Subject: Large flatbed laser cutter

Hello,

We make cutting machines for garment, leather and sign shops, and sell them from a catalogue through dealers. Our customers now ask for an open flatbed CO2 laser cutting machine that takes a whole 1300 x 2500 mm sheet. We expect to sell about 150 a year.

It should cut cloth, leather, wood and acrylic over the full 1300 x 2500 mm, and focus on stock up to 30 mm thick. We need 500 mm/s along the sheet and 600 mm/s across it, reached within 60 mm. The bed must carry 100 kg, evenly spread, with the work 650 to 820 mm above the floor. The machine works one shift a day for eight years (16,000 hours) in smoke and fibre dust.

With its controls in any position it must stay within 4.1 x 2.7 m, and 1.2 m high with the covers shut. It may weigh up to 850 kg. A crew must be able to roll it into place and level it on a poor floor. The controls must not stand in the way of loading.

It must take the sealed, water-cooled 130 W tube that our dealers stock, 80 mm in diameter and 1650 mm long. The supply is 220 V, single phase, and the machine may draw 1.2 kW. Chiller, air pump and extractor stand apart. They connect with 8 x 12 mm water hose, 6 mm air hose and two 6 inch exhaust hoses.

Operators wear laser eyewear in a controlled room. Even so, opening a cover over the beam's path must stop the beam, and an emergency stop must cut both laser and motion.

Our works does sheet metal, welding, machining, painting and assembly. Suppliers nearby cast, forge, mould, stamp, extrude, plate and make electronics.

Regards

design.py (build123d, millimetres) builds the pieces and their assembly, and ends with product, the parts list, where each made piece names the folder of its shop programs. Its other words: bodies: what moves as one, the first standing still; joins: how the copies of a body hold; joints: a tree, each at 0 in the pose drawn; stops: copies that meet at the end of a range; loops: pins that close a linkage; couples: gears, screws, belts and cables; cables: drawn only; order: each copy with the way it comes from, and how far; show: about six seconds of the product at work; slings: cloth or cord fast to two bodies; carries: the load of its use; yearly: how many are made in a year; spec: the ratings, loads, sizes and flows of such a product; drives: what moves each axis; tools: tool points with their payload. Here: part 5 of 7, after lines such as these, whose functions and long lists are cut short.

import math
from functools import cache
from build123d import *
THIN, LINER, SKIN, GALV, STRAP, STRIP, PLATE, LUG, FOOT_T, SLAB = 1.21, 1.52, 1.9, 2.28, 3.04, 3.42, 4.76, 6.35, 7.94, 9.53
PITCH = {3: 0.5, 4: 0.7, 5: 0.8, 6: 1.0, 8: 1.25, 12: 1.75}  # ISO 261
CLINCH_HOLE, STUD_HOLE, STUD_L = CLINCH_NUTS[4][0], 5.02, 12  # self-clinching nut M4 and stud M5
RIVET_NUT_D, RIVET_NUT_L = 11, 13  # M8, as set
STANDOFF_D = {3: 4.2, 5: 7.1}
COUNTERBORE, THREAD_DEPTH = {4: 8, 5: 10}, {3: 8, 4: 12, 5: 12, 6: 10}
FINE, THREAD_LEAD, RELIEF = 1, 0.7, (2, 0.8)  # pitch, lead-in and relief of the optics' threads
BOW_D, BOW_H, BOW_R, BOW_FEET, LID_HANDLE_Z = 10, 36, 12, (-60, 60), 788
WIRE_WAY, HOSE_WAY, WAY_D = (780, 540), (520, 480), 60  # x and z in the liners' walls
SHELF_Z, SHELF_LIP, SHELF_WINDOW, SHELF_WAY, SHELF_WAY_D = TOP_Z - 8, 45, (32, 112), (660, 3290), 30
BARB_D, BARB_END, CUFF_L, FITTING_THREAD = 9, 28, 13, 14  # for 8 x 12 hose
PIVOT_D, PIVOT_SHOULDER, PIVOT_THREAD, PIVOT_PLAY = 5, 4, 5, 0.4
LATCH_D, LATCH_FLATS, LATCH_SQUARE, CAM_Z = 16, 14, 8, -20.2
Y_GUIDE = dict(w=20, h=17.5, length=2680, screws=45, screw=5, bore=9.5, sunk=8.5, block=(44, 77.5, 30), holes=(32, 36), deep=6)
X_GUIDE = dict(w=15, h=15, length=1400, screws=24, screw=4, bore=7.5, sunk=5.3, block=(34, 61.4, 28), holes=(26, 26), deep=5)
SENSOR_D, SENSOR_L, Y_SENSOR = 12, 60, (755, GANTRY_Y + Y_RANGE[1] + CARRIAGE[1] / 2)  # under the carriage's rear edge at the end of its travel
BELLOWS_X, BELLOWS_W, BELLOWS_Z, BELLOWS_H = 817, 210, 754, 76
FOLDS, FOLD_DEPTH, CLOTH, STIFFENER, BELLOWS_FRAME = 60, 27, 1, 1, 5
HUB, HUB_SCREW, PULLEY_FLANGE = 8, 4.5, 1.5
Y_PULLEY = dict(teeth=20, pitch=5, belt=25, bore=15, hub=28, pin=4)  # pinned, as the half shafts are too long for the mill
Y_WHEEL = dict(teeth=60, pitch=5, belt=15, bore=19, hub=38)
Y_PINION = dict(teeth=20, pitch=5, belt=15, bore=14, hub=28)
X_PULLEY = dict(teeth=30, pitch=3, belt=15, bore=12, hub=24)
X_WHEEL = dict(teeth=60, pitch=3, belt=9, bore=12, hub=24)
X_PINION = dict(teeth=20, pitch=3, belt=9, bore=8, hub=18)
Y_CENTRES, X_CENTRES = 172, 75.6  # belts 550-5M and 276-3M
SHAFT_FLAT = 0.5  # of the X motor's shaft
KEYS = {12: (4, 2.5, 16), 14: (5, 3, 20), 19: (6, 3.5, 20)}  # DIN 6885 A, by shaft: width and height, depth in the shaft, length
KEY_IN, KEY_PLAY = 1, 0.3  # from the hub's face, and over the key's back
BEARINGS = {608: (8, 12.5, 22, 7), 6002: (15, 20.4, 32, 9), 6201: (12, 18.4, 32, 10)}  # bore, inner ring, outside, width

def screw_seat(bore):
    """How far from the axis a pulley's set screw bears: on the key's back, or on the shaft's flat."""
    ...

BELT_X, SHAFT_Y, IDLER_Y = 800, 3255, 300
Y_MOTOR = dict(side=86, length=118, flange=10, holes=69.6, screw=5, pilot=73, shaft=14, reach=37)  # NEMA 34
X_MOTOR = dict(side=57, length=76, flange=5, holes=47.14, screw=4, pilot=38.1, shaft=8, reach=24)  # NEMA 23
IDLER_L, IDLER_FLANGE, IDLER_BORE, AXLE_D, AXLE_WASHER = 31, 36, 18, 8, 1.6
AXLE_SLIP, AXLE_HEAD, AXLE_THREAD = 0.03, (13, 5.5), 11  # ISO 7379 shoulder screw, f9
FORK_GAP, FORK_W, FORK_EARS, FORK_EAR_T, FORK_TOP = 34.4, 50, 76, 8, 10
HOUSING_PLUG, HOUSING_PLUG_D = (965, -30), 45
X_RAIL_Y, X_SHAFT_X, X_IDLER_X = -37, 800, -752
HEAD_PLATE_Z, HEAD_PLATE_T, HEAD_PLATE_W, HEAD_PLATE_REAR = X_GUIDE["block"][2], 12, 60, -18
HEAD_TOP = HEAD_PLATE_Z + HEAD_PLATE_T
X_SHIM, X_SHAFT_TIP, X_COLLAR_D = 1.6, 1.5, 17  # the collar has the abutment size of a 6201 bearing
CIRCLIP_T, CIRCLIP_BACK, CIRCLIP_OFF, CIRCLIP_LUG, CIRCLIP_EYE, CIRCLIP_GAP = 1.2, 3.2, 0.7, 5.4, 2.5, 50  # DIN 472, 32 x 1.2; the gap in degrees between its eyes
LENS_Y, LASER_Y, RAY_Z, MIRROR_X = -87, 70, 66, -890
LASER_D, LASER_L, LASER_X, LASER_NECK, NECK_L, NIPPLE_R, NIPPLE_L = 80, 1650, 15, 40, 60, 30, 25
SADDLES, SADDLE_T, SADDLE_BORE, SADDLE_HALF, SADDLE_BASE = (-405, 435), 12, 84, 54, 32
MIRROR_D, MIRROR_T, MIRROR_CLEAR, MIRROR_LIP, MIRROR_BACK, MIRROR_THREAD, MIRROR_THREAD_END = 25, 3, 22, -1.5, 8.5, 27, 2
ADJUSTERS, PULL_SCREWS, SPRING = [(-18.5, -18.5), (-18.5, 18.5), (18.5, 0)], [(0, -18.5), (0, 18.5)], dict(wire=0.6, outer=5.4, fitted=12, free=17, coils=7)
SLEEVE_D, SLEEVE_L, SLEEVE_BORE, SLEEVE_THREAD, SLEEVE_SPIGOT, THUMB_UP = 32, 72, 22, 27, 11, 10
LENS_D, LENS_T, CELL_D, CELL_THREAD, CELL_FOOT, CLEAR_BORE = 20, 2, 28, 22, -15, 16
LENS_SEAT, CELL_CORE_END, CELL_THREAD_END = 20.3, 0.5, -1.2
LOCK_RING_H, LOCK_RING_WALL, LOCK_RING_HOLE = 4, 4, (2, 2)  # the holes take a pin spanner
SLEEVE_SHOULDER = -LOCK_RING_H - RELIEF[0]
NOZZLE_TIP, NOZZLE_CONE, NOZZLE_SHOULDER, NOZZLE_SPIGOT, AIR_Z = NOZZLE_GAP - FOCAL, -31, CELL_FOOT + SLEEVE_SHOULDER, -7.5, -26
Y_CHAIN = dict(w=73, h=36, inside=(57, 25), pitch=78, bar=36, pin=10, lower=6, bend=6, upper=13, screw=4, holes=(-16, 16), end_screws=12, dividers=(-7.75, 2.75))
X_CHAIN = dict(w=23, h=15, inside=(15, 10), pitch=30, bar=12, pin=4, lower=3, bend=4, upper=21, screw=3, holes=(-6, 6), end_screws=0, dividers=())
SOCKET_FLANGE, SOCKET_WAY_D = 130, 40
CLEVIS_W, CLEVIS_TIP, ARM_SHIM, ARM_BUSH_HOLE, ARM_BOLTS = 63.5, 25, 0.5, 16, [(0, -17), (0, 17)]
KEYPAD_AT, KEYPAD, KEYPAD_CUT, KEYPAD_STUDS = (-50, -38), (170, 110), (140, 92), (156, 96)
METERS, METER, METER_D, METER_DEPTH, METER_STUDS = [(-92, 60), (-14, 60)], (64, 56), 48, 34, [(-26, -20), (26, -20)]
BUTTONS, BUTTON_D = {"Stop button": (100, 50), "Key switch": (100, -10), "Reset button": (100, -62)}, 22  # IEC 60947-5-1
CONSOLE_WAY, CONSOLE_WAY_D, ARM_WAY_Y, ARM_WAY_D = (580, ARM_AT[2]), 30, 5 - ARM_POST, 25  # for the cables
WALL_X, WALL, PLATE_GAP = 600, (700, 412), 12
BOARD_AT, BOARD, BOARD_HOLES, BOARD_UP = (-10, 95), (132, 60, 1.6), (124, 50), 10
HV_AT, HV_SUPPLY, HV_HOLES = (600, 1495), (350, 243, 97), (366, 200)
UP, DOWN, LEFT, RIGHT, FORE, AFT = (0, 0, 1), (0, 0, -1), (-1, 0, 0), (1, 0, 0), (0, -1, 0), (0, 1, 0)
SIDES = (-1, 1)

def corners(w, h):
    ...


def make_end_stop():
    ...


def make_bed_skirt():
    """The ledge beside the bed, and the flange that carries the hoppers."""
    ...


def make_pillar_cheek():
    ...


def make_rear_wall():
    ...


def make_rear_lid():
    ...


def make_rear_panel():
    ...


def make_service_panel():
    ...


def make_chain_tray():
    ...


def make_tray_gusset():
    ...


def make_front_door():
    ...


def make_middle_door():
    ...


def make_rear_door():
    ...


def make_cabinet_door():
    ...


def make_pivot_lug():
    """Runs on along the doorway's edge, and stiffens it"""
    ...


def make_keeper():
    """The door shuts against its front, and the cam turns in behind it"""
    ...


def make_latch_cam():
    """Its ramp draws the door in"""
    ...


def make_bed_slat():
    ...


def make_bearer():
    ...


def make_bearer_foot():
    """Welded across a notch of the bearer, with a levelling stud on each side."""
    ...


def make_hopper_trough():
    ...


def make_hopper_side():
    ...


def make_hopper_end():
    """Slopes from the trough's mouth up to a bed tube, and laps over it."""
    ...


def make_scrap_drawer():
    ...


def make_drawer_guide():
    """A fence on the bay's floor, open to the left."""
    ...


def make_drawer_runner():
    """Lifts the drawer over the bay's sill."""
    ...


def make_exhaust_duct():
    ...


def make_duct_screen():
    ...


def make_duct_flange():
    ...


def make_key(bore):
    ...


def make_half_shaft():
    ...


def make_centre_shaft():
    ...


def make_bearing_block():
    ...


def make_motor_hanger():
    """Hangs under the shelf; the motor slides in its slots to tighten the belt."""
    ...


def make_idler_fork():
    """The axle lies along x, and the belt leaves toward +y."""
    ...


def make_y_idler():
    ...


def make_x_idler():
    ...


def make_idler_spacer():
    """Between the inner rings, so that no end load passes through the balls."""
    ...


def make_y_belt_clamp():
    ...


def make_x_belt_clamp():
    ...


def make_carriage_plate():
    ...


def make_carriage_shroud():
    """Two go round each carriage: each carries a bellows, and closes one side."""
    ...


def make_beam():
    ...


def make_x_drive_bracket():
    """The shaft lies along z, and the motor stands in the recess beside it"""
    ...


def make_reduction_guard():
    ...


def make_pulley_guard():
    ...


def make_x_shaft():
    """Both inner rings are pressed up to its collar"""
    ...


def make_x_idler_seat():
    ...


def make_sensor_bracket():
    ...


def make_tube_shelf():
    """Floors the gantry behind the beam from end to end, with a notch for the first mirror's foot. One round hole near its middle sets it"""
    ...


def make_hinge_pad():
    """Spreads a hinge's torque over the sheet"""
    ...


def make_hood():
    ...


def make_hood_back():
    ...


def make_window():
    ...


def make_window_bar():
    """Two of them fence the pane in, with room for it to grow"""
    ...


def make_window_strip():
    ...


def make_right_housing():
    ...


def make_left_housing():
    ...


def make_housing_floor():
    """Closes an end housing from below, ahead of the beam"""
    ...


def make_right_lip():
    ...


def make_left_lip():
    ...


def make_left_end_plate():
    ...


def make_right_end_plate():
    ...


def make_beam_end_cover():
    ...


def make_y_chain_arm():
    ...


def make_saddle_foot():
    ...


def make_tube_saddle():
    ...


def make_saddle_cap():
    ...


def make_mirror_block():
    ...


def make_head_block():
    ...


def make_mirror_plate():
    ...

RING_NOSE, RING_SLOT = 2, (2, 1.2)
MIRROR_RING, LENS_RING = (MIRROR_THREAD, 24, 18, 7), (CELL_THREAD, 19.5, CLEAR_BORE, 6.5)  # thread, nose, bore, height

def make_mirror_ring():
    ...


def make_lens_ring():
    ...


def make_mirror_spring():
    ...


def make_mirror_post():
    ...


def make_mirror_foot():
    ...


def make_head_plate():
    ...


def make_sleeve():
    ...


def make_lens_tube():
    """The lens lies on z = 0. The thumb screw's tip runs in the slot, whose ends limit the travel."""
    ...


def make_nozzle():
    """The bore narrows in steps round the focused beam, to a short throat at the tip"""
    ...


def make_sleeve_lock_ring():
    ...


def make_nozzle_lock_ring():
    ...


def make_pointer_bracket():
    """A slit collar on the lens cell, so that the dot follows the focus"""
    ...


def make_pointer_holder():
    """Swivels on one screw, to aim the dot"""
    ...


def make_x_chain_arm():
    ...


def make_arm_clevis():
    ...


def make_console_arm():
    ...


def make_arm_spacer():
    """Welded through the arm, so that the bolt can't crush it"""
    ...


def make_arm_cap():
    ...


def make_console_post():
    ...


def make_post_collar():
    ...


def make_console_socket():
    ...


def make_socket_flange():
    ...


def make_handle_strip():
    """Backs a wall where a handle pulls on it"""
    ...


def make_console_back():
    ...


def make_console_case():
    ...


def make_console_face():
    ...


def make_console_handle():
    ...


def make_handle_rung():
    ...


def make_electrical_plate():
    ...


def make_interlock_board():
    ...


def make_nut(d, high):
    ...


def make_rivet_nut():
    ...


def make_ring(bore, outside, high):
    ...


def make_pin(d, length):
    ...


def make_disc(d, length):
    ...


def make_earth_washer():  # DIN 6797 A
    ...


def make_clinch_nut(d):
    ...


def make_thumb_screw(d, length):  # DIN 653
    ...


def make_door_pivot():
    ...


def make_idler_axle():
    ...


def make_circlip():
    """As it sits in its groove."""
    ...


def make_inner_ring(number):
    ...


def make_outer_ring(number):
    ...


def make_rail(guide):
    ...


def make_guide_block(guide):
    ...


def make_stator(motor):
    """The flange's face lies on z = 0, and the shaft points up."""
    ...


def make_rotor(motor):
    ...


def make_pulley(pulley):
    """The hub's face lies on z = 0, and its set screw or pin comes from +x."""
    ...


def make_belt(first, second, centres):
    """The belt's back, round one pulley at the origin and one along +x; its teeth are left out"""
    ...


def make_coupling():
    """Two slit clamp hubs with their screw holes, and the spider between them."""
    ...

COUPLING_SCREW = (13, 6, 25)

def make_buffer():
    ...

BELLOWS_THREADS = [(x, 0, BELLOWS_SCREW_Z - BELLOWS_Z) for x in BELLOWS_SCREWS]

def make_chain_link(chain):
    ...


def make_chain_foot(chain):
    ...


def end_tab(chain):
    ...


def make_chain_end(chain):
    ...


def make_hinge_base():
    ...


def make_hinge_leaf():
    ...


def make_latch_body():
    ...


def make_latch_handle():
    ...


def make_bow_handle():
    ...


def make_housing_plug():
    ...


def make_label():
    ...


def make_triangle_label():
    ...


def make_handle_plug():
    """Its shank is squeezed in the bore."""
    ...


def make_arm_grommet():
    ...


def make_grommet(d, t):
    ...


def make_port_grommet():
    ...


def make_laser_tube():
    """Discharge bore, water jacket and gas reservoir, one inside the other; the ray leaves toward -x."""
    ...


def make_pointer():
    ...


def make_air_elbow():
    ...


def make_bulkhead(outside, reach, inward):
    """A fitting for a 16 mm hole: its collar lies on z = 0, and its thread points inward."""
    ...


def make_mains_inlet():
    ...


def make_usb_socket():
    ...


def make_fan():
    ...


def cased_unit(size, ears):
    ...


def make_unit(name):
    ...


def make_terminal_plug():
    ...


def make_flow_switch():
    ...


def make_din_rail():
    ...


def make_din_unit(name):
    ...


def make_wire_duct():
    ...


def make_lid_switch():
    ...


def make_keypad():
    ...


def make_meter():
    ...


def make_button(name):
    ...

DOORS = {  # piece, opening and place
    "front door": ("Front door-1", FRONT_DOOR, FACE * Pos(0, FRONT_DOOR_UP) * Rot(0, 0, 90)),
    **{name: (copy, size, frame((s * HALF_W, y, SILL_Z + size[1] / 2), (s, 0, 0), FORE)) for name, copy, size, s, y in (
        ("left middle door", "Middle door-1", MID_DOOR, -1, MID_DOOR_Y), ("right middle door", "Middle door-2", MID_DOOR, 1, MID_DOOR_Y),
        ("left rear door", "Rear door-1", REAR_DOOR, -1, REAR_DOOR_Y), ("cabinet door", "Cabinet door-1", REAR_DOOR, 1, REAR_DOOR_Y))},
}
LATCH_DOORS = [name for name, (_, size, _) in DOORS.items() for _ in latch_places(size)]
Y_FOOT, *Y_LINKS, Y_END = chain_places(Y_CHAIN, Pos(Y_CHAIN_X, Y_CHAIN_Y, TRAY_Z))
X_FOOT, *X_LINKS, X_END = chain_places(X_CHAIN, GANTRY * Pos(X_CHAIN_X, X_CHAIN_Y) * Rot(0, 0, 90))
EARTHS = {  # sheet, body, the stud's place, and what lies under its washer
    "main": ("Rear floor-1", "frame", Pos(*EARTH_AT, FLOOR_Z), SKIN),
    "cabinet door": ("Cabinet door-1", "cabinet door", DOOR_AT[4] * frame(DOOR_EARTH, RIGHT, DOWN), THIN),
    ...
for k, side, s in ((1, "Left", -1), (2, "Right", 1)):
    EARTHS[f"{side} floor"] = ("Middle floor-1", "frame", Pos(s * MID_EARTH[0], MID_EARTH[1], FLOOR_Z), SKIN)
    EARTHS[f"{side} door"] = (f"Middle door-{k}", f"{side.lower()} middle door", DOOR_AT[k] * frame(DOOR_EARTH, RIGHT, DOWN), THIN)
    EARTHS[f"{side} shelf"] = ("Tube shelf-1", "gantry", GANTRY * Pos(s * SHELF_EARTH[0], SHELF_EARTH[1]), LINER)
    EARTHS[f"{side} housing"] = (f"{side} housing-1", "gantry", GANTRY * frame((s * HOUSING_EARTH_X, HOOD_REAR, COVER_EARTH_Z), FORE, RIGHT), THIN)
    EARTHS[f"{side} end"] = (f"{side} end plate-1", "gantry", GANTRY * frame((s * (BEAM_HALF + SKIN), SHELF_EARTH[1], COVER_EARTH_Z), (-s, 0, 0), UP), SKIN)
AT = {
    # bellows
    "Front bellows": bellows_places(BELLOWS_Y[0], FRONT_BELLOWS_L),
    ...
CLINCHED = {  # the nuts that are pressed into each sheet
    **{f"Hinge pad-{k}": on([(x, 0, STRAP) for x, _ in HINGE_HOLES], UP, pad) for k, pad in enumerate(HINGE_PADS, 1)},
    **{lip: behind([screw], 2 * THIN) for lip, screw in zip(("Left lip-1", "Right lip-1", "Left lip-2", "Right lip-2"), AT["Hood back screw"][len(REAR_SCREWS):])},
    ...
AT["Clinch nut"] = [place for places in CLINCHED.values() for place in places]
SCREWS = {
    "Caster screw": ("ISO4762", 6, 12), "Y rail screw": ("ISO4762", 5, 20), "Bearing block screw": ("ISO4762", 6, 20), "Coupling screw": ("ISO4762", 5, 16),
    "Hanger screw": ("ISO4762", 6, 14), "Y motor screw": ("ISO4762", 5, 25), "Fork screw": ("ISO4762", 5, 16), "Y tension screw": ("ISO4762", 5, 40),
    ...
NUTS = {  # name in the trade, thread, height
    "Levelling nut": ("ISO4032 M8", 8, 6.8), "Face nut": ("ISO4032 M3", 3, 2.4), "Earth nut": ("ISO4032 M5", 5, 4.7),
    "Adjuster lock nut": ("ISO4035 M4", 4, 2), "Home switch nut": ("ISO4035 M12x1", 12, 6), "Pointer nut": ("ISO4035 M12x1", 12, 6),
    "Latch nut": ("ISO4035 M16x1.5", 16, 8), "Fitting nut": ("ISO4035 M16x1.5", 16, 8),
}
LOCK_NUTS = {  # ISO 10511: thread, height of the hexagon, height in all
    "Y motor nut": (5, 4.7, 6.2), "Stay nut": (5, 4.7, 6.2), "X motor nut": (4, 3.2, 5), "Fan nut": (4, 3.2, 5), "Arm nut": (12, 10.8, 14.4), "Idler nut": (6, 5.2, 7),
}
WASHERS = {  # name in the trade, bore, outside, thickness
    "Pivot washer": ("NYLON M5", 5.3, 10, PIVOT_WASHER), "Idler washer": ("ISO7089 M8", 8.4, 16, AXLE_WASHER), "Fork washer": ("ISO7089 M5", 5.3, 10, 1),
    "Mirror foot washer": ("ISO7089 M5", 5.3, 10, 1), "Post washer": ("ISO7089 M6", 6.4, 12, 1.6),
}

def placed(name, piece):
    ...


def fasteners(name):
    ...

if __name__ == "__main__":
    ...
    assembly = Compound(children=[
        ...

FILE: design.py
        *placed("Rear wall", make_rear_wall()),  # Rear wall
        *placed("Rear lid", make_rear_lid()),  # Rear lid
        *placed("Lid strip", make_handle_strip()),  # Lid strip
        *placed("Bow handle", make_bow_handle()),  # Bow handle
        *fasteners("Bow handle screw"),  # Bow handle screw
        *placed("Bed skirt", make_bed_skirt()),  # Bed skirt
        *placed("Pillar cheek", make_pillar_cheek()),  # Pillar cheek
        *placed("Rear panel", make_rear_panel()),  # Rear panel
        *placed("Service panel", make_service_panel()),  # Service panel
        *fasteners("Service panel screw"),  # Service panel screw
        *placed("Warning label", make_label()),  # Warning label
        *placed("Front door", make_front_door()),  # Front door
        *placed("Middle door", make_middle_door()),  # Middle door
        *placed("Rear door", make_rear_door()),  # Rear door
        *placed("Cabinet door", make_cabinet_door()),  # Cabinet door
        *placed("Pivot lug", make_pivot_lug()),  # Pivot lug
        *fasteners("Pivot washer"),  # Pivot washer
        *placed("Door pivot", make_door_pivot()),  # Door pivot
        *placed("Keeper", make_keeper()),  # Keeper
        *placed("Latch body", make_latch_body()),  # Latch body
        *placed("Latch handle", make_latch_handle()),  # Latch handle
        *fasteners("Latch nut"),  # Latch nut
        *placed("Latch cam", make_latch_cam()),  # Latch cam
        *fasteners("Latch screw"),  # Latch screw
        *placed("Hinge base", make_hinge_base()),  # Hinge base
        *placed("Hinge leaf", make_hinge_leaf()),  # Hinge leaf
        *placed("Hinge pad", make_hinge_pad()),  # Hinge pad
        *fasteners("Hinge screw"),  # Hinge screw
        *placed("Hopper trough", make_hopper_trough()),  # Hopper trough
        *placed("Hopper side", make_hopper_side()),  # Hopper side
        *placed("Hopper end", make_hopper_end()),  # Hopper end
        *placed("Scrap drawer", make_scrap_drawer()),  # Scrap drawer
        *placed("Drawer guide", make_drawer_guide()),  # Drawer guide
        *placed("Drawer runner", make_drawer_runner()),  # Drawer runner
        *fasteners("Hopper screw"),  # Hopper screw
        *placed("Exhaust duct", make_exhaust_duct()),  # Exhaust duct
        *placed("Duct screen", make_duct_screen()),  # Duct screen
        *placed("Duct flange", make_duct_flange()),  # Duct flange
        *fasteners("Duct flange screw"),  # Duct flange screw
        *placed("Rivet nut", make_rivet_nut()),  # Rivet nut
        *fasteners("Levelling stud"),  # Levelling stud
        *fasteners("Levelling nut"),  # Levelling nut
        *placed("Bearer", make_bearer()),  # Bearer
        *placed("Bearer foot", make_bearer_foot()),  # Bearer foot
        *placed("Bed slat", make_bed_slat()),  # Bed slat
        *placed("Y rail", make_rail(Y_GUIDE)),  # Y rail
        *fasteners("Y rail screw"),  # Y rail screw
        *placed("Y block", make_guide_block(Y_GUIDE)),  # Y block
        *placed("End stop", make_end_stop()),  # End stop
        *fasteners("End stop screw"),  # End stop screw
        *placed("Buffer", make_buffer()),  # Buffer
        *placed("Home switch", make_pin(SENSOR_D, SENSOR_L)),  # Home switch
        *fasteners("Home switch nut"),  # Home switch nut
        *placed("Bearing block", make_bearing_block()),  # Bearing block
        *fasteners("Bearing block screw"),  # Bearing block screw
        *placed("Bearing 6002 inner", make_inner_ring(6002)),  # Bearing 6002 inner
        *placed("Bearing 6002 outer", make_outer_ring(6002)),  # Bearing 6002 outer
        *placed("Centre shaft", make_centre_shaft()),  # Centre shaft
        *placed("Half shaft", make_half_shaft()),  # Half shaft
        *placed("Coupling", make_coupling()),  # Coupling
        *fasteners("Coupling screw"),  # Coupling screw
        *placed("Y pulley", make_pulley(Y_PULLEY)),  # Y pulley
        *placed("Y large pulley", make_pulley(Y_WHEEL)),  # Y large pulley
        *placed("Y motor pulley", make_pulley(Y_PINION)),  # Y motor pulley
        *fasteners("Set screw"),  # Set screw
        *placed("Y pulley pin", make_pin(Y_PULLEY["pin"], Y_PULLEY["hub"])),  # Y pulley pin
        *placed("Y motor key", make_key(Y_PINION["bore"])),  # Y motor key
        *placed("Y large key", make_key(Y_WHEEL["bore"])),  # Y large key
        *placed("X key", make_key(X_PULLEY["bore"])),  # X key
        *placed("Motor hanger", make_motor_hanger()),  # Motor hanger
        *fasteners("Hanger screw"),  # Hanger screw
        *placed("Y stator", make_stator(Y_MOTOR)),  # Y stator
        *placed("Y rotor", make_rotor(Y_MOTOR)),  # Y rotor
        *fasteners("Y motor screw"),  # Y motor screw
        *fasteners("Y motor nut"),  # Y motor nut
        *placed("Y reduction belt", make_belt(Y_WHEEL, Y_PINION, Y_CENTRES)),  # Y reduction belt
        *placed("Y belt", make_belt(Y_PULLEY, Y_PULLEY, SHAFT_Y - IDLER_Y)),  # Y belt
        *placed("Idler fork", make_idler_fork()),  # Idler fork
        *placed("Y idler", make_y_idler()),  # Y idler
        *placed("X idler", make_x_idler()),  # X idler
        *placed("Bearing 608 inner", make_inner_ring(608)),  # Bearing 608 inner
        *placed("Bearing 608 outer", make_outer_ring(608)),  # Bearing 608 outer
        *placed("Idler spacer", make_idler_spacer()),  # Idler spacer
        *placed("Idler axle", make_idler_axle()),  # Idler axle
        *fasteners("Idler nut"),  # Idler nut
        *fasteners("Idler washer"),  # Idler washer
        *fasteners("Fork washer"),  # Fork washer
        *fasteners("Fork screw"),  # Fork screw
        *fasteners("Y tension screw"),  # Y tension screw
        *fasteners("X tension screw"),  # X tension screw
        *placed("Carriage plate", make_carriage_plate()),  # Carriage plate
        *fasteners("Y block screw"),  # Y block screw
        *placed("Y belt clamp", make_y_belt_clamp()),  # Y belt clamp
        *fasteners("Y clamp screw"),  # Y clamp screw
        *placed("Carriage shroud", make_carriage_shroud()),  # Carriage shroud
        *fasteners("Shroud screw"),  # Shroud screw
        *fasteners("Bellows screw"),  # Bellows screw
        *placed("Beam", make_beam()),  # Beam
        *placed("Tube shelf", make_tube_shelf()),  # Tube shelf
        *placed("Hood", make_hood()),  # Hood
        *placed("Hood back", make_hood_back()),  # Hood back
        *placed("Left housing", make_left_housing()),  # Left housing
        *placed("Right housing", make_right_housing()),  # Right housing
        *placed("Left lip", make_left_lip()),  # Left lip
        *placed("Reduction guard", make_reduction_guard()),  # Reduction guard
        *placed("Pulley guard", make_pulley_guard()),  # Pulley guard
        *placed("Right lip", make_right_lip()),  # Right lip
        *placed("Housing floor", make_housing_floor()),  # Housing floor
        *fasteners("Housing floor screw"),  # Housing floor screw
        *placed("Housing plug", make_housing_plug()),  # Housing plug
        *fasteners("Guard screw"),  # Guard screw
        *placed("Beam dowel", make_pin(6, 20)),  # Beam dowel
        *fasteners("Beam bolt"),  # Beam bolt
        *placed("Laser label", make_triangle_label()),  # Laser label
        *placed("X rail", make_rail(X_GUIDE)),  # X rail
        *placed("X block", make_guide_block(X_GUIDE)),  # X block
        *fasteners("X rail screw"),  # X rail screw
        *placed("X idler seat", make_x_idler_seat()),  # X idler seat
        *fasteners("X seat screw"),  # X seat screw
        *placed("X drive bracket", make_x_drive_bracket()),  # X drive bracket
        *fasteners("X bracket screw"),  # X bracket screw
        *placed("Bearing 6201 inner", make_inner_ring(6201)),  # Bearing 6201 inner
        *placed("Bearing 6201 outer", make_outer_ring(6201)),  # Bearing 6201 outer
        *placed("Bearing circlip", make_circlip()),  # Bearing circlip
        *placed("X shaft", make_x_shaft()),  # X shaft
        *placed("X shaft washer", make_ring(12.1, 18, X_SHIM)),  # X shaft washer
        *placed("X pulley", make_pulley(X_PULLEY)),  # X pulley
        *placed("X large pulley", make_pulley(X_WHEEL)),  # X large pulley
        *placed("X motor pulley", make_pulley(X_PINION)),  # X motor pulley
        *placed("X stator", make_stator(X_MOTOR)),  # X stator
        *placed("X rotor", make_rotor(X_MOTOR)),  # X rotor
        *fasteners("X motor screw"),  # X motor screw
        *fasteners("X motor nut"),  # X motor nut
        *placed("X reduction belt", make_belt(X_WHEEL, X_PINION, X_CENTRES)),  # X reduction belt
        *placed("X belt", make_belt(X_PULLEY, X_PULLEY, X_SHAFT_X - X_IDLER_X)),  # X belt
        *placed("Sensor bracket", make_sensor_bracket()),  # Sensor bracket
        *fasteners("Sensor bracket screw"),  # Sensor bracket screw
        *placed("Head plate", make_head_plate()),  # Head plate
        *placed("Pointer bracket", make_pointer_bracket()),  # Pointer bracket
        *placed("X chain arm", make_x_chain_arm()),  # X chain arm
        *fasteners("X block screw"),  # X block screw
        *placed("X belt clamp", make_x_belt_clamp()),  # X belt clamp
        *fasteners("X clamp screw"),  # X clamp screw
        *placed("Head block", make_head_block()),  # Head block
        *fasteners("Head block screw"),  # Head block screw
        *placed("Sleeve", make_sleeve()),  # Sleeve
        *placed("Focus thumb screw", make_thumb_screw(5, 16)),  # Focus thumb screw
        *placed("Lens tube", make_lens_tube()),  # Lens tube
        *placed("Lens", make_disc(LENS_D, LENS_T)),  # Lens
        *placed("Nozzle", make_nozzle()),  # Nozzle
        *placed("Sleeve lock ring", make_sleeve_lock_ring()),  # Sleeve lock ring
        *placed("Nozzle lock ring", make_nozzle_lock_ring()),  # Nozzle lock ring
        *placed("Lens ring", make_lens_ring()),  # Lens ring
        *placed("Air elbow", make_air_elbow()),  # Air elbow
        *placed("Red pointer", make_pointer()),  # Red pointer
        *fasteners("Pointer nut"),  # Pointer nut
        *placed("Pointer holder", make_pointer_holder()),  # Pointer holder
        *fasteners("Pointer clamp screw"),  # Pointer clamp screw
        *fasteners("Pointer pivot screw"),  # Pointer pivot screw
        *fasteners("Head edge screw"),  # Head edge screw
        *fasteners("Shelf screw"),  # Shelf screw
        *placed("Saddle foot", make_saddle_foot()),  # Saddle foot
        *placed("Tube saddle", make_tube_saddle()),  # Tube saddle
        *placed("Saddle cap", make_saddle_cap()),  # Saddle cap
        *fasteners("Saddle screw"),  # Saddle screw
        *fasteners("Saddle cap screw"),  # Saddle cap screw
        *placed("Saddle pad", make_ring(LASER_D - 0.5, SADDLE_BORE, SADDLE_T)),  # Saddle pad
        *placed("Laser tube", make_laser_tube()),  # Laser tube
        *placed("Mirror foot", make_mirror_foot()),  # Mirror foot
        *fasteners("Mirror foot washer"),  # Mirror foot washer
        *fasteners("Mirror foot screw"),  # Mirror foot screw
        *placed("Mirror post", make_mirror_post()),  # Mirror post
        *placed("Mirror block", make_mirror_block()),  # Mirror block
        *fasteners("Post washer"),  # Post washer
        *fasteners("Post bolt"),  # Post bolt
        *placed("Mirror plate", make_mirror_plate()),  # Mirror plate
        *placed("Mirror", make_disc(MIRROR_D, MIRROR_T)),  # Mirror
        *placed("Mirror ring", make_mirror_ring()),  # Mirror ring
        *placed("Adjusting screw", make_thumb_screw(4, 20)),  # Adjusting screw
        *fasteners("Adjuster lock nut"),  # Adjuster lock nut
        *placed("Mirror spring", make_mirror_spring()),  # Mirror spring
        *fasteners("Spring screw"),  # Spring screw
        *placed("Left end plate", make_left_end_plate()),  # Left end plate
        *placed("Right end plate", make_right_end_plate()),  # Right end plate
        *fasteners("End plate screw"),  # End plate screw
        *placed("Beam end cover", make_beam_end_cover()),  # Beam end cover
        *fasteners("End cover screw"),  # End cover screw
        *fasteners("Hood back screw"),  # Hood back screw
        *placed("Window", make_window()),  # Window
        *placed("Window bar", make_window_bar()),  # Window bar
        *placed("Window strip", make_window_strip()),  # Window strip
        *fasteners("Window screw"),  # Window screw
        *placed("Lid switch", make_lid_switch()),  # Lid switch
        *placed("Lid magnet", make_disc(10, 3)),  # Lid magnet
        *placed("Chain tray", make_chain_tray()),  # Chain tray
        *placed("Tray gusset", make_tray_gusset()),  # Tray gusset
        *fasteners("Tray screw"),  # Tray screw
        *placed("Y chain foot", make_chain_foot(Y_CHAIN)),  # Y chain foot
        *placed("Y chain link", make_chain_link(Y_CHAIN)),  # Y chain link
        *placed("Y chain end", make_chain_end(Y_CHAIN)),  # Y chain end
        *placed("Y chain arm", make_y_chain_arm()),  # Y chain arm
        *fasteners("Chain foot screw"),  # Chain foot screw
        *fasteners("Chain end screw"),  # Chain end screw
        *placed("X chain foot", make_chain_foot(X_CHAIN)),  # X chain foot
        *placed("X chain link", make_chain_link(X_CHAIN)),  # X chain link
        *placed("X chain end", make_chain_end(X_CHAIN)),  # X chain end
        *fasteners("X chain screw"),  # X chain screw
        *placed("Port grommet", make_port_grommet()),  # Port grommet
        *placed("Liner grommet", make_grommet(WAY_D, LINER)),  # Liner grommet
        *placed("Console grommet", make_grommet(CONSOLE_WAY_D, SKIN)),  # Console grommet
        *placed("Shelf grommet", make_grommet(SHELF_WAY_D, LUG)),  # Shelf grommet
        *placed("Socket grommet", make_grommet(SOCKET_WAY_D, SKIN)),  # Socket grommet
        *placed("Arm grommet", make_arm_grommet()),  # Arm grommet
        *placed("Arm clevis", make_arm_clevis()),  # Arm clevis
        *fasteners("Arm bolt"),  # Arm bolt
        *placed("Arm shim", make_ring(12.1, 18, ARM_SHIM)),  # Arm shim
        *fasteners("Arm nut"),  # Arm nut
        *placed("Console arm", make_console_arm()),  # Console arm
        *placed("Arm spacer", make_arm_spacer()),  # Arm spacer
        *placed("Arm cap", make_arm_cap()),  # Arm cap
        *placed("Console post", make_console_post()),  # Console post
        *placed("Post collar", make_post_collar()),  # Post collar
        *placed("Console socket", make_console_socket()),  # Console socket
        *fasteners("Swivel screw"),  # Swivel screw
        *fasteners("Swivel stop screw"),  # Swivel stop screw
        *placed("Socket flange", make_socket_flange()),  # Socket flange
        *placed("Console back", make_console_back()),  # Console back
        *placed("Handle strip", make_handle_strip()),  # Handle strip
        *placed("Console case", make_console_case()),  # Console case
        *fasteners("Console screw"),  # Console screw
        *placed("Console face", make_console_face()),  # Console face
        *fasteners("Face screw"),  # Face screw
        *fasteners("Face nut"),  # Face nut
        *placed("Keypad", make_keypad()),  # Keypad
        *placed("Panel meter", make_meter()),  # Panel meter
        *placed("Stop button", make_button("Stop button")),  # Stop button
        *placed("Key switch", make_button("Key switch")),  # Key switch
        *placed("Reset button", make_button("Reset button")),  # Reset button
        *placed("Button nut", make_nut(BUTTON_D, 6)),  # Button nut
        *placed("USB socket", make_usb_socket()),  # USB socket
        *placed("Console handle", make_console_handle()),  # Console handle
        *placed("Handle plug", make_handle_plug()),  # Handle plug
        *placed("Handle rung", make_handle_rung()),  # Handle rung
        *fasteners("Rung screw"),  # Rung screw
        *placed("Plate standoff", make_ring(5, STANDOFF_D[5], PLATE_GAP)),  # Plate standoff
        *placed("Electrical plate", make_electrical_plate()),  # Electrical plate
        *fasteners("Plate screw"),  # Plate screw
        *placed("Motion controller", make_unit("Motion controller")),  # Motion controller
        *placed("X driver", make_unit("X driver")),  # X driver
        *placed("Y driver", make_unit("Y driver")),  # Y driver
        *placed("Drive supply", make_unit("Drive supply")),  # Drive supply
        *placed("Mains filter", make_unit("Mains filter")),  # Mains filter
        *placed("Safety relay", make_unit("Safety relay")),  # Safety relay
        *placed("First laser contactor", make_unit("First laser contactor")),  # First laser contactor
        *placed("Second laser contactor", make_unit("Second laser contactor")),  # Second laser contactor
        *placed("Terminal plug", make_terminal_plug()),  # Terminal plug
        *placed("Mounting rail", make_din_rail()),  # Mounting rail
        *placed("Logic supply", make_din_unit("Logic supply")),  # Logic supply
        *placed("Contactor", make_din_unit("Contactor")),  # Contactor
        *placed("Terminal row", make_din_unit("Terminal row")),  # Terminal row
        *placed("Breaker", make_din_unit("Breaker")),  # Breaker
        *placed("Wire duct", make_wire_duct()),  # Wire duct
        *fasteners("Unit screw"),  # Unit screw
        *placed("Board standoff", make_ring(3, STANDOFF_D[3], BOARD_UP)),  # Board standoff
        *placed("Interlock board", make_interlock_board()),  # Interlock board
        *fasteners("Board screw"),  # Board screw

        *placed("Laser supply", cased_unit(HV_SUPPLY, corners(*HV_HOLES))),  # Laser supply
        *placed("Flow switch", make_flow_switch()),  # Flow switch
        *placed("Cabinet fan", make_fan()),  # Cabinet fan
        *fasteners("Fan screw"),  # Fan screw
        *fasteners("Fan nut"),  # Fan nut
        *placed("Water union", make_bulkhead(BARB_D, BARB_END, BARB_END)),  # Water union
        *placed("Air union", make_bulkhead(12, 16, FITTING_THREAD)),  # Air union
        *placed("Mains inlet", make_mains_inlet()),  # Mains inlet
        *fasteners("Fitting nut"),  # Fitting nut
        *placed("Hose cuff", make_ring(8, 12.6, CUFF_L)),  # Hose cuff
        *placed("Hose clip", make_ring(12, 13.4, 7)),  # Hose clip
        *placed("Earth stud", make_disc(5, STUD_L)),  # Earth stud
        *placed("Earth washer", make_earth_washer()),  # Earth washer
        *fasteners("Earth nut"),  # Earth nut
        *placed("Stay stud", make_disc(5, STUD_L)),  # Stay stud
        *placed("Stay eye", make_ring(5.3, 10, 1)),  # Stay eye
        *fasteners("Stay nut"),  # Stay nut
        *placed("Clinch nut", make_clinch_nut(4)),  # Clinch nut
    ])


# ======================================================================== Pieces
def every(*names):
    return [f"{name}-{k + 1}" for name in names for k in range(len(AT[name]))]


def the(name, *numbers):
    return [f"{name}-{k}" for k in numbers]


def span(name, first, last):
    return the(name, *range(first, last + 1))


def place_of(copy):
    name, number = copy.rsplit("-", 1)
    return AT[name][int(number) - 1]


def point(place, at=(0, 0, 0)):
    return [round(v, 3) for v in (place * Pos(*at)).position]


def way_of(place, way=UP, length=1):
    return tuple(round(v * length, 6) + 0 for v in (place * Pos(*way)).position - place.position)


def thread(male, d, start, end, pitch=None):
    """start and end are points, or heights on z."""
    start, end = ((0, 0, p) if isinstance(p, (int, float)) else p for p in (start, end))
    return {"male": male, "d": d, "pitch": pitch or PITCH[d], "from": start, "to": end}


def made(material, finish, *names):
    return {name: {"folder": name.lower().replace(" ", "_"), "material": material, "finish": finish} for name in names}


def bought(name, material, finish, grams, *threads):
    return {"bought": name, "material": material, "finish": finish, "grams": grams, **({"threads": threads} if threads else {})}


def block_threads(guide):
    h = guide["block"][2]
    return [thread(False, guide["screw"], (x, y, h), (x, y, h - guide["deep"])) for x, y in corners(*guide["holes"])]


def bought_pulley(p, grams):
    name, keyed = f"timing pulley HTD {p['pitch']}M, {p['teeth']} teeth, belt {p['belt']}, bore {p['bore']}", p["bore"] in KEYS
    if "pin" in p:
        return bought(f"{name} with pin hole", "aluminium", "aluminium", grams)
    screw = thread(False, 4, (p["hub"] / 2, 0, HUB_SCREW), (screw_seat(p["bore"]) + (KEY_PLAY if keyed else SHAFT_FLAT), 0, HUB_SCREW))
    return bought(f"{name} with keyway" if keyed else name, "aluminium", "aluminium", grams, screw)


def chain_threads(chain):
    y, start, end = end_tab(chain)
    return [thread(False, chain["screw"], (x, y, start), (x, y, end)) for x in chain["holes"]]


STEEL, SHEET, ALLOY = "mild steel S235", "steel DC01", "aluminium 6061-T6"
GREY, WHITE, BLACK = "#8b8d97 paint", "#f1f4f8 paint", "black anodised"
WAY_COVER = f"bellows way cover {BELLOWS_W} x {BELLOWS_H}, {FOLDS} folds with PVC stiffeners, with end frames"
Y_CARRIER, X_CARRIER = "cable drag chain 25 x 57 R150 with dividers and end brackets", "cable drag chain 10 x 15 R38 with end brackets"
Y_STEPPER, X_STEPPER = "stepper motor NEMA 34, three-phase, 6 N m, 48 V 5.8 A", "stepper motor NEMA 23, three-phase, 1.5 N m, 48 V 3.5 A"

PIECES = {
    **made(STEEL, GREY, "Long tube", "Leg", "Cross tube", "Bed tube", "Caster plate", "Rail pad", "Y idler seat", "Drive shelf", "Pivot lug", "Motor hanger", "Exhaust duct",
           "Arm clevis", "Console arm", "Arm spacer", "Console post", "Post collar", "Console socket", "Console handle", "Handle rung", "Socket flange", "Tray gusset", "Hinge pad",
           "Drawer runner"),
    **made(SHEET, GREY, "Left liner", "Right liner", "Middle floor", "Rear floor", "Cabinet wall", "Left panel", "Right panel", "Left casing", "Right casing", "Pillar", "Nose side", "Nose tab",
           "Bed skirt", "Pillar cheek", "Apron", "Rear deck", "Rear wall", "Rear lid", "Rear panel", "Service panel", "Keeper", "Duct flange", "Left housing", "Right housing",
           "Left lip", "Right lip", "Left end plate", "Right end plate", "Beam end cover", "Chain tray", "Y chain arm", "Arm cap", "Console back", "Console face", "Tube cap",
           "Nose rail", "Bellows anchor", "Drawer guide", "Duct screen", "Housing floor"),
    **made(SHEET, WHITE, "Front door", "Middle door", "Rear door", "Cabinet door", "Hood", "Hood back", "Window bar", "Window strip", "Console case", "Handle strip"),
    **made(SHEET, "black paint", "Hopper trough", "Hopper side", "Hopper end", "Carriage shroud", "Tube shelf", "Saddle foot", "Sensor bracket", "Pointer holder", "X chain arm",
           "Reduction guard", "Pulley guard", "Scrap drawer"),
    **made(STEEL, "black paint", "Bearer", "Bearer foot"),
    **made(STEEL, "zinc steel", "Latch cam", "Mirror foot", "End stop"),
    **made("galvanised steel DX51D", "zinc steel", "Electrical plate"),
    **made("steel C45", "blackened steel", "Centre shaft", "Half shaft", "X shaft"),
    **made("aluminium 6063-T6", BLACK, "Beam", "Bed slat"),
    **made(ALLOY, "anodised aluminium", "Bearing block", "Idler fork", "Y idler", "X idler", "Y belt clamp", "X belt clamp", "X idler seat", "X drive bracket"),
    **made(ALLOY, "aluminium", "Idler spacer"),
    **made(ALLOY, BLACK, "Carriage plate", "Head plate", "Head block", "Sleeve", "Lens tube", "Mirror post", "Mirror block", "Mirror plate", "Pointer bracket"),
    **made("brass C360", "brass", "Mirror ring", "Lens ring", "Nozzle", "Sleeve lock ring", "Nozzle lock ring"),
    **made("acetal (POM)", "white plastic", "Tube saddle", "Saddle cap"),
    **made("acrylic", "#c9a46e plastic", "Window"),
    **made("spring steel", "steel", "Mirror spring"),
    **made("FR4", "green plastic", "Interlock board"),
    "Lid strip": made(SHEET, GREY, "Handle strip")["Handle strip"],
    **{name: {"bought": f"{standard} M{d}x{length}"} for name, (standard, d, length) in SCREWS.items()},
    **{name: {"bought": sizes[0]} for name, sizes in {**NUTS, **WASHERS}.items()},
    **{f"Bearing {number} {ring}": {"bought": f"BEARING {number}"} for number in BEARINGS for ring in ("inner", "outer")},
    **{name: {"bought": f"ISO10511 M{sizes[0]}"} for name, sizes in LOCK_NUTS.items()},
    **dict.fromkeys(("Earth stud", "Stay stud"), {"bought": f"STUD M5x{STUD_L}"}),
    "Clinch nut": {"bought": "CLINCH M4"},
    "Nose nut": {"bought": "CLINCH M6"},
    "Plate standoff": {"bought": f"STANDOFF M5x{PLATE_GAP}"},
    "Board standoff": {"bought": f"STANDOFF M3x{BOARD_UP}"},
    "Beam dowel": {"bought": "ISO2338 6x20"},
    "Lid magnet": {"bought": "MAGNET 10x3"},
    "Door pivot": bought("shoulder screw 5 x 4, M4", "steel", "blackened steel", 3, thread(True, 4, 0, -PIVOT_THREAD)),
    "Idler axle": bought(f"shoulder screw ISO 7379 {AXLE_D} x {FORK_W}, M6", "steel", "blackened steel", 27, thread(True, 6, -FORK_W, -FORK_W - AXLE_THREAD)),
    "Y pulley pin": {"bought": f"ISO2338 {Y_PULLEY['pin']}x{Y_PULLEY['hub']}"},
    "Y motor key": bought("parallel key DIN 6885 A 5 x 5 x 20", "steel", "steel", 3.7),
    "Y large key": bought("parallel key DIN 6885 A 6 x 6 x 20", "steel", "steel", 5.3),
    "X key": bought("parallel key DIN 6885 A 4 x 4 x 16", "steel", "steel", 1.9),
    "X shaft washer": bought(f"shim ring DIN 988 12 x 18 x {X_SHIM}", "steel", "steel", 1.8),
    "Bearing circlip": {**bought(f"internal circlip DIN 472 32 x {CIRCLIP_T}", "spring steel", "blackened steel", 2.2), "flexible": True},
    "Bow handle": bought("bow handle 10, 120 between its M5 threads", "aluminium", BLACK, 37, *(thread(False, 5, (x, 0, 0), (x, 0, THREAD_DEPTH[5])) for x in BOW_FEET)),
    "Housing plug": bought(f"blind grommet {HOUSING_PLUG_D}", "rubber", "#c9cdd4 rubber", 9),
    "Rivet nut": bought("blind rivet nut M8", "steel", "zinc steel", 6, thread(False, 8, -3, -RIVET_NUT_L)),
    "Arm shim": bought("shim ring DIN 988 12 x 18 x 0.5", "steel", "steel", 0.6),  # chosen to fill the clevis as bent
    "Stay eye": bought("eyelet M5 of a 4 mm polyamide cord lanyard", "stainless 304", "steel", 0.5),
    "Hose cuff": bought("end of silicone hose 8 x 12", "silicone", "white rubber", 1),  # one piece with its hose
    "Hose clip": bought("spring band hose clip 12", "spring steel", "zinc steel", 1.5),
    "Focus thumb screw": bought("knurled thumb screw DIN 653 M5x16", "brass", "brass", 13, thread(True, 5, 16, 0)),
    "Adjusting screw": bought("knurled thumb screw DIN 653 M4x20", "brass", "brass", 7, thread(True, 4, 20, 0)),
    **dict.fromkeys(("Front bellows", "Rear bellows"), bought(WAY_COVER, "fabric", "#1c1c1f fabric", 520)),
    "Bellows frame": bought(WAY_COVER, "aluminium", "black paint", 80, *(thread(False, 4, (x, y, z), (x, BELLOWS_FRAME, z)) for x, y, z in BELLOWS_THREADS)),
    "Caster": bought("levelling caster GD-60F, 250 kg", "aluminium", "dark grey paint", 700),
    "Latch body": bought("quarter-turn cabinet latch 100 x 30 with key lock", "zinc", "chrome", 55, thread(True, LATCH_D, 0, CAM_Z + 0.1, 1.5)),
    "Latch handle": bought("quarter-turn cabinet latch 100 x 30 with key lock", "zinc", "chrome", 50, thread(False, 5, CAM_Z - 2.9, CAM_Z + 9)),
    "Hinge base": bought("adjustable torque hinge 44 x 44, to 4 N m", "zinc", "black paint", 24),
    "Hinge leaf": bought("adjustable torque hinge 44 x 44, to 4 N m", "zinc", "black paint", 22),
    "Y rail": bought("linear guide HGR20 x 2680 with HGH20CA blocks", "bearing steel", "steel", 5920),
    "Y block": bought("linear guide HGR20 x 2680 with HGH20CA blocks", "bearing steel", "steel", 300, *block_threads(Y_GUIDE)),
    "X rail": bought("linear guide HGR15 x 1400 with HGH15CA block", "bearing steel", "steel", 2030),
    "X block": bought("linear guide HGR15 x 1400 with HGH15CA block", "bearing steel", "steel", 180, *block_threads(X_GUIDE)),
    "Buffer": bought("rubber buffer 20 x 15 with M6 stud", "rubber", "black rubber", 11, thread(True, 6, 0, -8)),
    "Home switch": bought("inductive proximity sensor M12, flush, 4 mm, 24 V", "brass", "nickel", 30, thread(True, SENSOR_D, 0, SENSOR_L, 1)),
    "Coupling": bought("jaw coupling 40 x 66, clamp hubs, bore 15", "aluminium", "aluminium", 175,
                       *(thread(False, 5, (COUPLING_SCREW[0], -1, s * COUPLING_SCREW[2]), (COUPLING_SCREW[0], -13, s * COUPLING_SCREW[2])) for s in SIDES)),
    "Y pulley": bought_pulley(Y_PULLEY, 50),
    "Y large pulley": bought_pulley(Y_WHEEL, 360),
    "Y motor pulley": bought_pulley(Y_PINION, 38),
    "X pulley": bought_pulley(X_PULLEY, 35),
    "X large pulley": bought_pulley(X_WHEEL, 98),
    "X motor pulley": bought_pulley(X_PINION, 13),
    "Y stator": bought(Y_STEPPER, "steel", "black paint", 2900),
    "Y rotor": bought(Y_STEPPER, "steel", "steel", 1000),
    "X stator": bought(X_STEPPER, "steel", "black paint", 830),
    "X rotor": bought(X_STEPPER, "steel", "steel", 270),
    "Y reduction belt": bought("timing belt HTD 550-5M-15", "rubber CR", "black rubber", 32),
    "X reduction belt": bought("timing belt HTD 276-3M-9", "rubber CR", "black rubber", 6),
    "Y belt": bought("open timing belt HTD 5M-25, steel cord", "TPU", "black rubber", 590),
    "X belt": bought("open timing belt HTD 3M-15, steel cord", "TPU", "black rubber", 130),
    "Laser tube": bought("sealed CO2 laser tube 130 W, 80 x 1650, filled with water", "glass", "clear", 4600),
    "Saddle pad": bought("silicone band 80 x 12 x 2.25", "silicone", "blue rubber", 8),
    "Mirror": bought("gold-coated silicon mirror 25 x 3", "silicon", "gold", 3.5),
    "Lens": bought("zinc selenide lens 20, focal length 63.5", "zinc selenide", "#e8b830 plastic", 3.3),
    "Air elbow": bought("push-in elbow M5 for 6 mm hose", "brass", "blue plastic", 7, thread(True, 5, 0, -4.5)),
    "Red pointer": bought("red diode pointer M12, 5 V 0.15 W", "brass", "black paint", 15, thread(True, 12, 0, -10, 1)),
    "Lid switch": bought("reed switch 24 V 0.5 A, self-adhesive", "ABS", "white plastic", 6),
    "Y chain foot": bought(Y_CARRIER, "PA6", "black plastic", 38),
    "Y chain link": bought(Y_CARRIER, "PA6", "black plastic", 70),
    "Y chain end": bought(Y_CARRIER, "PA6", "black plastic", 42, *chain_threads(Y_CHAIN)),
    "X chain foot": bought(X_CARRIER, "PA6", "black plastic", 3),
    "X chain link": bought(X_CARRIER, "PA6", "black plastic", 4.6),
    "X chain end": bought(X_CARRIER, "PA6", "black plastic", 5, *chain_threads(X_CHAIN)),
    "Handle plug": bought("end plug for 16 mm tube", "rubber", "black rubber", 1.5),
    "Earth washer": bought("toothed lock washer DIN 6797 A M5", "steel", "zinc steel", 0.2),
    "Port grommet": bought("grommet 76 x 36", "rubber", "black rubber", 6),
    "Liner grommet": bought("grommet 60", "rubber", "black rubber", 6),
    "Console grommet": bought("grommet 30", "rubber", "black rubber", 3),
    "Shelf grommet": bought("grommet 30 for 6 mm plate", "rubber", "black rubber", 5),
    "Socket grommet": bought("grommet 40", "rubber", "black rubber", 4),
    "Arm grommet": bought("open end bush for 2 x 1.5 inch tube", "rubber", "black rubber", 7),
    "Warning label": bought("self-adhesive vinyl safety label 155 x 190", "PVC", "#e9dc3a plastic", 8),
    "Laser label": bought("self-adhesive vinyl safety triangle 44", "PVC", "#e9dc3a plastic", 0.2),
    "Keypad": bought("keypad with display for the motion controller, 5 V 2 W", "ABS", "#6f7c86 plastic", 320, *(thread(True, 3, (x, y, 0), (x, y, -6)) for x, y in corners(*KEYPAD_STUDS))),
    "Panel meter": bought("panel meter 85C1", "ABS", "white plastic", 70, *(thread(True, 3, (x, y, 0), (x, y, -6)) for x, y in METER_STUDS)),
    "Stop button": bought("latching emergency stop switch 22 mm, 24 V 3 A", "PA6", "red plastic", 60, thread(True, BUTTON_D, 0, -36, 1)),
    "Key switch": bought("key switch 22 mm, 24 V 3 A", "zinc", "chrome", 70, thread(True, BUTTON_D, 0, -36, 1)),
    "Reset button": bought("push button switch 22 mm, 24 V 3 A", "PA6", "green plastic", 35, thread(True, BUTTON_D, 0, -36, 1)),
    "Button nut": bought("panel nut M22x1", "PA6", "black plastic", 2, thread(False, BUTTON_D, 0, 6, 1)),
    "USB socket": bought("USB panel socket M16", "PA6", "black plastic", 12, thread(True, 16, 0, -22, 1.5)),
    "Motion controller": bought("laser motion controller, 24 V 24 W", "ABS", "light grey plastic", 480),
    "X driver": bought("three-phase stepper driver 48 V 5 A", "aluminium", "black paint", 290),
    "Y driver": bought("three-phase stepper driver 48 V 8.3 A", "aluminium", "black paint", 570),
    "Terminal plug": bought("keyed terminal plug, six poles at 5.08, 12 A", "PA6", "green plastic", 9),
    "Drive supply": bought("switching power supply 220 V to 48 V 7.3 A", "aluminium", "aluminium", 900),
    "Logic supply": bought("power supply 220 V to 24 V 3.2 A, rail clip", "aluminium", "aluminium", 510),
    "Mains filter": bought("mains filter 250 V 10 A", "steel", "nickel", 230),
    "Safety relay": bought("two-channel safety relay 24 V, three contacts, monitored start, with screw lugs", "PA6", "grey plastic", 200),
    **dict.fromkeys(("First laser contactor", "Second laser contactor"), bought("contactor 250 V 12 A, coil 24 V, with mirror contact, for screws", "PA6", "dark grey plastic", 320)),
    "Contactor": bought("contactor 250 V 12 A, coil 24 V, with two auxiliary contacts, rail clip", "PA6", "dark grey plastic", 330),
    "Terminal row": bought("row of ten terminal blocks 2.5 mm2, rail clip", "PA6", "grey plastic", 90),
    "Breaker": bought("two-pole circuit breaker 250 V C10 with 30 mA residual current trip, rail clip", "PA6", "white plastic", 210),
    "Mounting rail": bought("top-hat rail EN 60715 35 x 7.5 x 250", "steel", "zinc steel", 90),
    "Wire duct": bought("slotted wire duct 40 x 40 x 560", "PVC", "light grey plastic", 130),
    "Laser supply": bought("CO2 laser power supply 220 V 650 W, 40 kV 38 mA", "aluminium", "black paint", 4600),
    "Flow switch": bought("water flow switch 24 V 0.5 A", "PP", "black plastic", 80),
    "Cabinet fan": bought("fan 120 x 25, 24 V 4 W", "PBT-GF30", "black plastic", 160),
    "Water union": bought("bulkhead union M16 for 8 mm hose", "brass", "brass", 40, thread(True, 16, 0, -FITTING_THREAD, 1.5)),
    "Air union": bought("push-in bulkhead union M16 for 6 mm hose", "brass", "nickel", 38, thread(True, 16, 0, -FITTING_THREAD, 1.5)),
    "Mains inlet": bought("three-pole mains inlet socket M16, 250 V 10 A", "PA6", "blue plastic", 25, thread(True, 16, 0, -FITTING_THREAD, 1.5)),
}
for name, planned in {
    "Head plate": thread(False, SLEEVE_THREAD, (0, LENS_Y, HEAD_PLATE_Z), (0, LENS_Y, HEAD_TOP), FINE),
    "Sleeve": thread(True, SLEEVE_THREAD, SLEEVE_SHOULDER + RELIEF[0], SLEEVE_SPIGOT, FINE),
    "Sleeve lock ring": thread(False, SLEEVE_THREAD, 0, -LOCK_RING_H, FINE),
    "Nozzle lock ring": thread(False, CELL_THREAD, 0, -LOCK_RING_H, FINE),
    "Lens tube": thread(False, CELL_THREAD, CELL_FOOT, CELL_THREAD_END, FINE),
    "Lens ring": thread(True, CELL_THREAD, RING_NOSE, LENS_RING[3], FINE),
    "Nozzle": thread(True, CELL_THREAD, NOZZLE_SHOULDER + RELIEF[0], NOZZLE_SPIGOT, FINE),
    "Mirror plate": thread(False, MIRROR_THREAD, MIRROR_BACK, MIRROR_THREAD_END, FINE),
    "Mirror ring": thread(True, MIRROR_THREAD, RING_NOSE, MIRROR_RING[3], FINE),
}.items():
    PIECES[name]["threads"] = [planned]
PIECES["Mirror plate"]["threads"] += [thread(False, 4, (x, y, MIRROR_BACK), (x, y, MIRROR_LIP)) for x, y in ADJUSTERS]

# ======================================================================== Bodies, joins and joints
Y_LINK_NAMES, X_LINK_NAMES = ([f"{axis} link {k + 1}" for k in range(len(links))] for axis, links in (("Y", Y_LINKS), ("X", X_LINKS)))
BODIES = {
    "frame": [],
    "gantry": [
        *every("Y block", "Carriage plate", "Y block screw", "Y belt clamp", "Y clamp screw", "Carriage shroud", "Shroud screw", "Beam", "Beam dowel", "Beam bolt", "Laser label",
               "X rail", "X rail screw", "X idler seat", "X seat screw", "X tension screw", "X drive bracket", "Bearing circlip", "X bracket screw", "X stator", "X motor screw", "X motor nut",
               "X reduction belt", "X belt", "Sensor bracket", "Sensor bracket screw", "Tube shelf", "Shelf screw", "Saddle foot", "Tube saddle", "Saddle cap", "Saddle screw",
               "Saddle cap screw", "Saddle pad", "Laser tube", "Mirror foot", "Mirror foot washer", "Mirror foot screw", "Mirror post", "Mirror block", "Post washer", "Post bolt",
               "Hood back", "Left housing", "Right housing", "Left lip", "Right lip", "Left end plate", "Right end plate", "End plate screw", "Beam end cover", "End cover screw",
               "Hood back screw", "Reduction guard", "Pulley guard", "Guard screw", "Chain end screw", "Y chain end", "Y chain arm", "X chain foot", "Bearing 6201 outer",
               "Housing floor", "Housing floor screw", "Housing plug"),
        "Idler spacer-3", "Idler nut-3", *span("Lid switch", 3, 7), *the("Lid magnet", 3, 4, 6, 7),
        *span("Bellows frame", 1, 4), *span("Bellows screw", 1, 8), *the("Buffer", 5, 6), "Home switch-2", *the("Home switch nut", 3, 4), "Idler fork-3", "Idler axle-3", *the("Idler washer", 5, 6),
        *the("Fork washer", 5, 6), *the("Fork screw", 5, 6), *the("Bearing 608 inner", 5, 6), *the("Mirror plate", 1, 2), *the("Mirror", 1, 2),
        *the("Mirror ring", 1, 2), *span("Adjusting screw", 1, 6), *span("Adjuster lock nut", 1, 6), *span("Mirror spring", 1, 4), *span("Spring screw", 1, 4),
        *span("Hinge base", 1, 3), *span("Hinge screw", 1, 6), *span("Hinge pad", 1, 3), *the("X chain screw", 1, 2), "Port grommet-2", "Lid switch-1",
        *the("End stop", 5, 6), *span("End stop screw", 9, 12), *the("Hose cuff", 1, 2), *the("Hose clip", 1, 2)],
    "head": [
        *every("X block", "Head plate", "X block screw", "X belt clamp", "X clamp screw", "Head block", "Head block screw", "Sleeve", "Focus thumb screw", "Sleeve lock ring",
               "Head edge screw", "X chain arm", "X chain end"),
        "Mirror plate-3", "Mirror-3", "Mirror ring-3", *span("Adjusting screw", 7, 9), *span("Adjuster lock nut", 7, 9), *the("Mirror spring", 5, 6), *the("Spring screw", 5, 6),
        *the("X chain screw", 3, 4)],
    "lens tube": every("Lens tube", "Lens", "Lens ring", "Nozzle", "Nozzle lock ring", "Air elbow",
                       "Pointer bracket", "Pointer holder", "Red pointer", "Pointer nut", "Pointer clamp screw", "Pointer pivot screw"),
    "Y shaft": [*every("Centre shaft", "Half shaft", "Coupling", "Coupling screw", "Y pulley", "Y large pulley", "Y large key", "Y pulley pin", "Bearing 6002 inner"), "Set screw-1"],
    "Y rotor": ["Y rotor-1", "Y motor pulley-1", "Y motor key-1", "Set screw-2"],
    "X shaft": [*every("X shaft", "X shaft washer", "X pulley", "X large pulley", "X key", "Bearing 6201 inner"), *the("Set screw", 3, 4)],
    "X rotor": ["X rotor-1", "X motor pulley-1", "Set screw-5"],
    "left idler": ["Y idler-1", *the("Bearing 608 outer", 1, 2)],
    "right idler": ["Y idler-2", *the("Bearing 608 outer", 3, 4)],
    "X idler": ["X idler-1", *the("Bearing 608 outer", 5, 6)],
    "hood": [*every("Hood", "Window", "Window bar", "Window strip", "Window screw"), *the("Lid magnet", 1, 5), *span("Hinge leaf", 1, 3), *span("Hinge screw", 7, 12), *span("Hinge pad", 4, 6)],
    "rear lid": ["Rear lid-1", *span("Hinge leaf", 4, 6), *span("Hinge screw", 19, 24), *span("Hinge pad", 10, 12), "Lid magnet-2",
                 "Lid strip-1", "Bow handle-1", *the("Bow handle screw", 1, 2)],
    **{f"drawer {k}": [f"Scrap drawer-{k}", f"Bow handle-{k + 1}", *the("Bow handle screw", 2 * k + 1, 2 * k + 2)] for k in (1, 2)},
    "console": [*every("Console socket", "Swivel screw", "Swivel stop screw", "Console back", "Console case", "Console screw", "Console face", "Face screw", "Face nut", "Keypad", "Panel meter",
                       *BUTTONS, "Button nut", "USB socket", "Console handle", "Handle plug", "Handle rung", "Rung screw", "Handle strip", "Socket flange", "Socket grommet"), "Fitting nut-5"],
    **{name: [copy] for name, (copy, _, _) in DOORS.items()},
    **{name: [copy] for name, copy in zip(Y_LINK_NAMES + X_LINK_NAMES, every("Y chain link", "X chain link"))},
}
for k, door in enumerate(LATCH_DOORS, 1):
    BODIES[door] += [f"Latch body-{k}", f"Latch nut-{k}"]
    BODIES[f"latch {k}"] = [f"Latch handle-{k}", f"Latch cam-{k}", f"Latch screw-{k}"]
BODIES["front door"] += every("Stay eye", "Stay nut")
for k, (_, body, _, _) in enumerate(EARTHS.values(), 1):
    BODIES[body] += [f"Earth washer-{k}", f"Earth nut-{k}"]
PRESSED = {  # each self-clinching nut and stud, and its sheet
    **dict(zip(every("Clinch nut"), (sheet for sheet, places in CLINCHED.items() for _ in places))),
    **dict(zip(every("Earth stud"), (sheet for sheet, *_ in EARTHS.values()))),
    **dict.fromkeys(every("Stay stud"), "Front door-1"),
    **dict.fromkeys(every("Nose nut"), "Nose rail-1"),
}
for copies in BODIES.values():
    copies += [insert for insert, sheet in PRESSED.items() if sheet in copies]


def join(how, first, *others):
    return [[first, other, how] for other in others]


def pairs(how, firsts, seconds):
    return [[a, b, how] for a, b in zip(firsts, seconds, strict=True)]


CLOTHS = [f"{end} bellows-{k}" for k in (1, 2) for end in ("Front", "Rear")]
IDLERS = [*every("Y idler"), "X idler-1"]
DOOR_WALLS = ["Apron-1", "Left panel-1", "Right panel-1", "Left panel-1", "Right panel-1"]
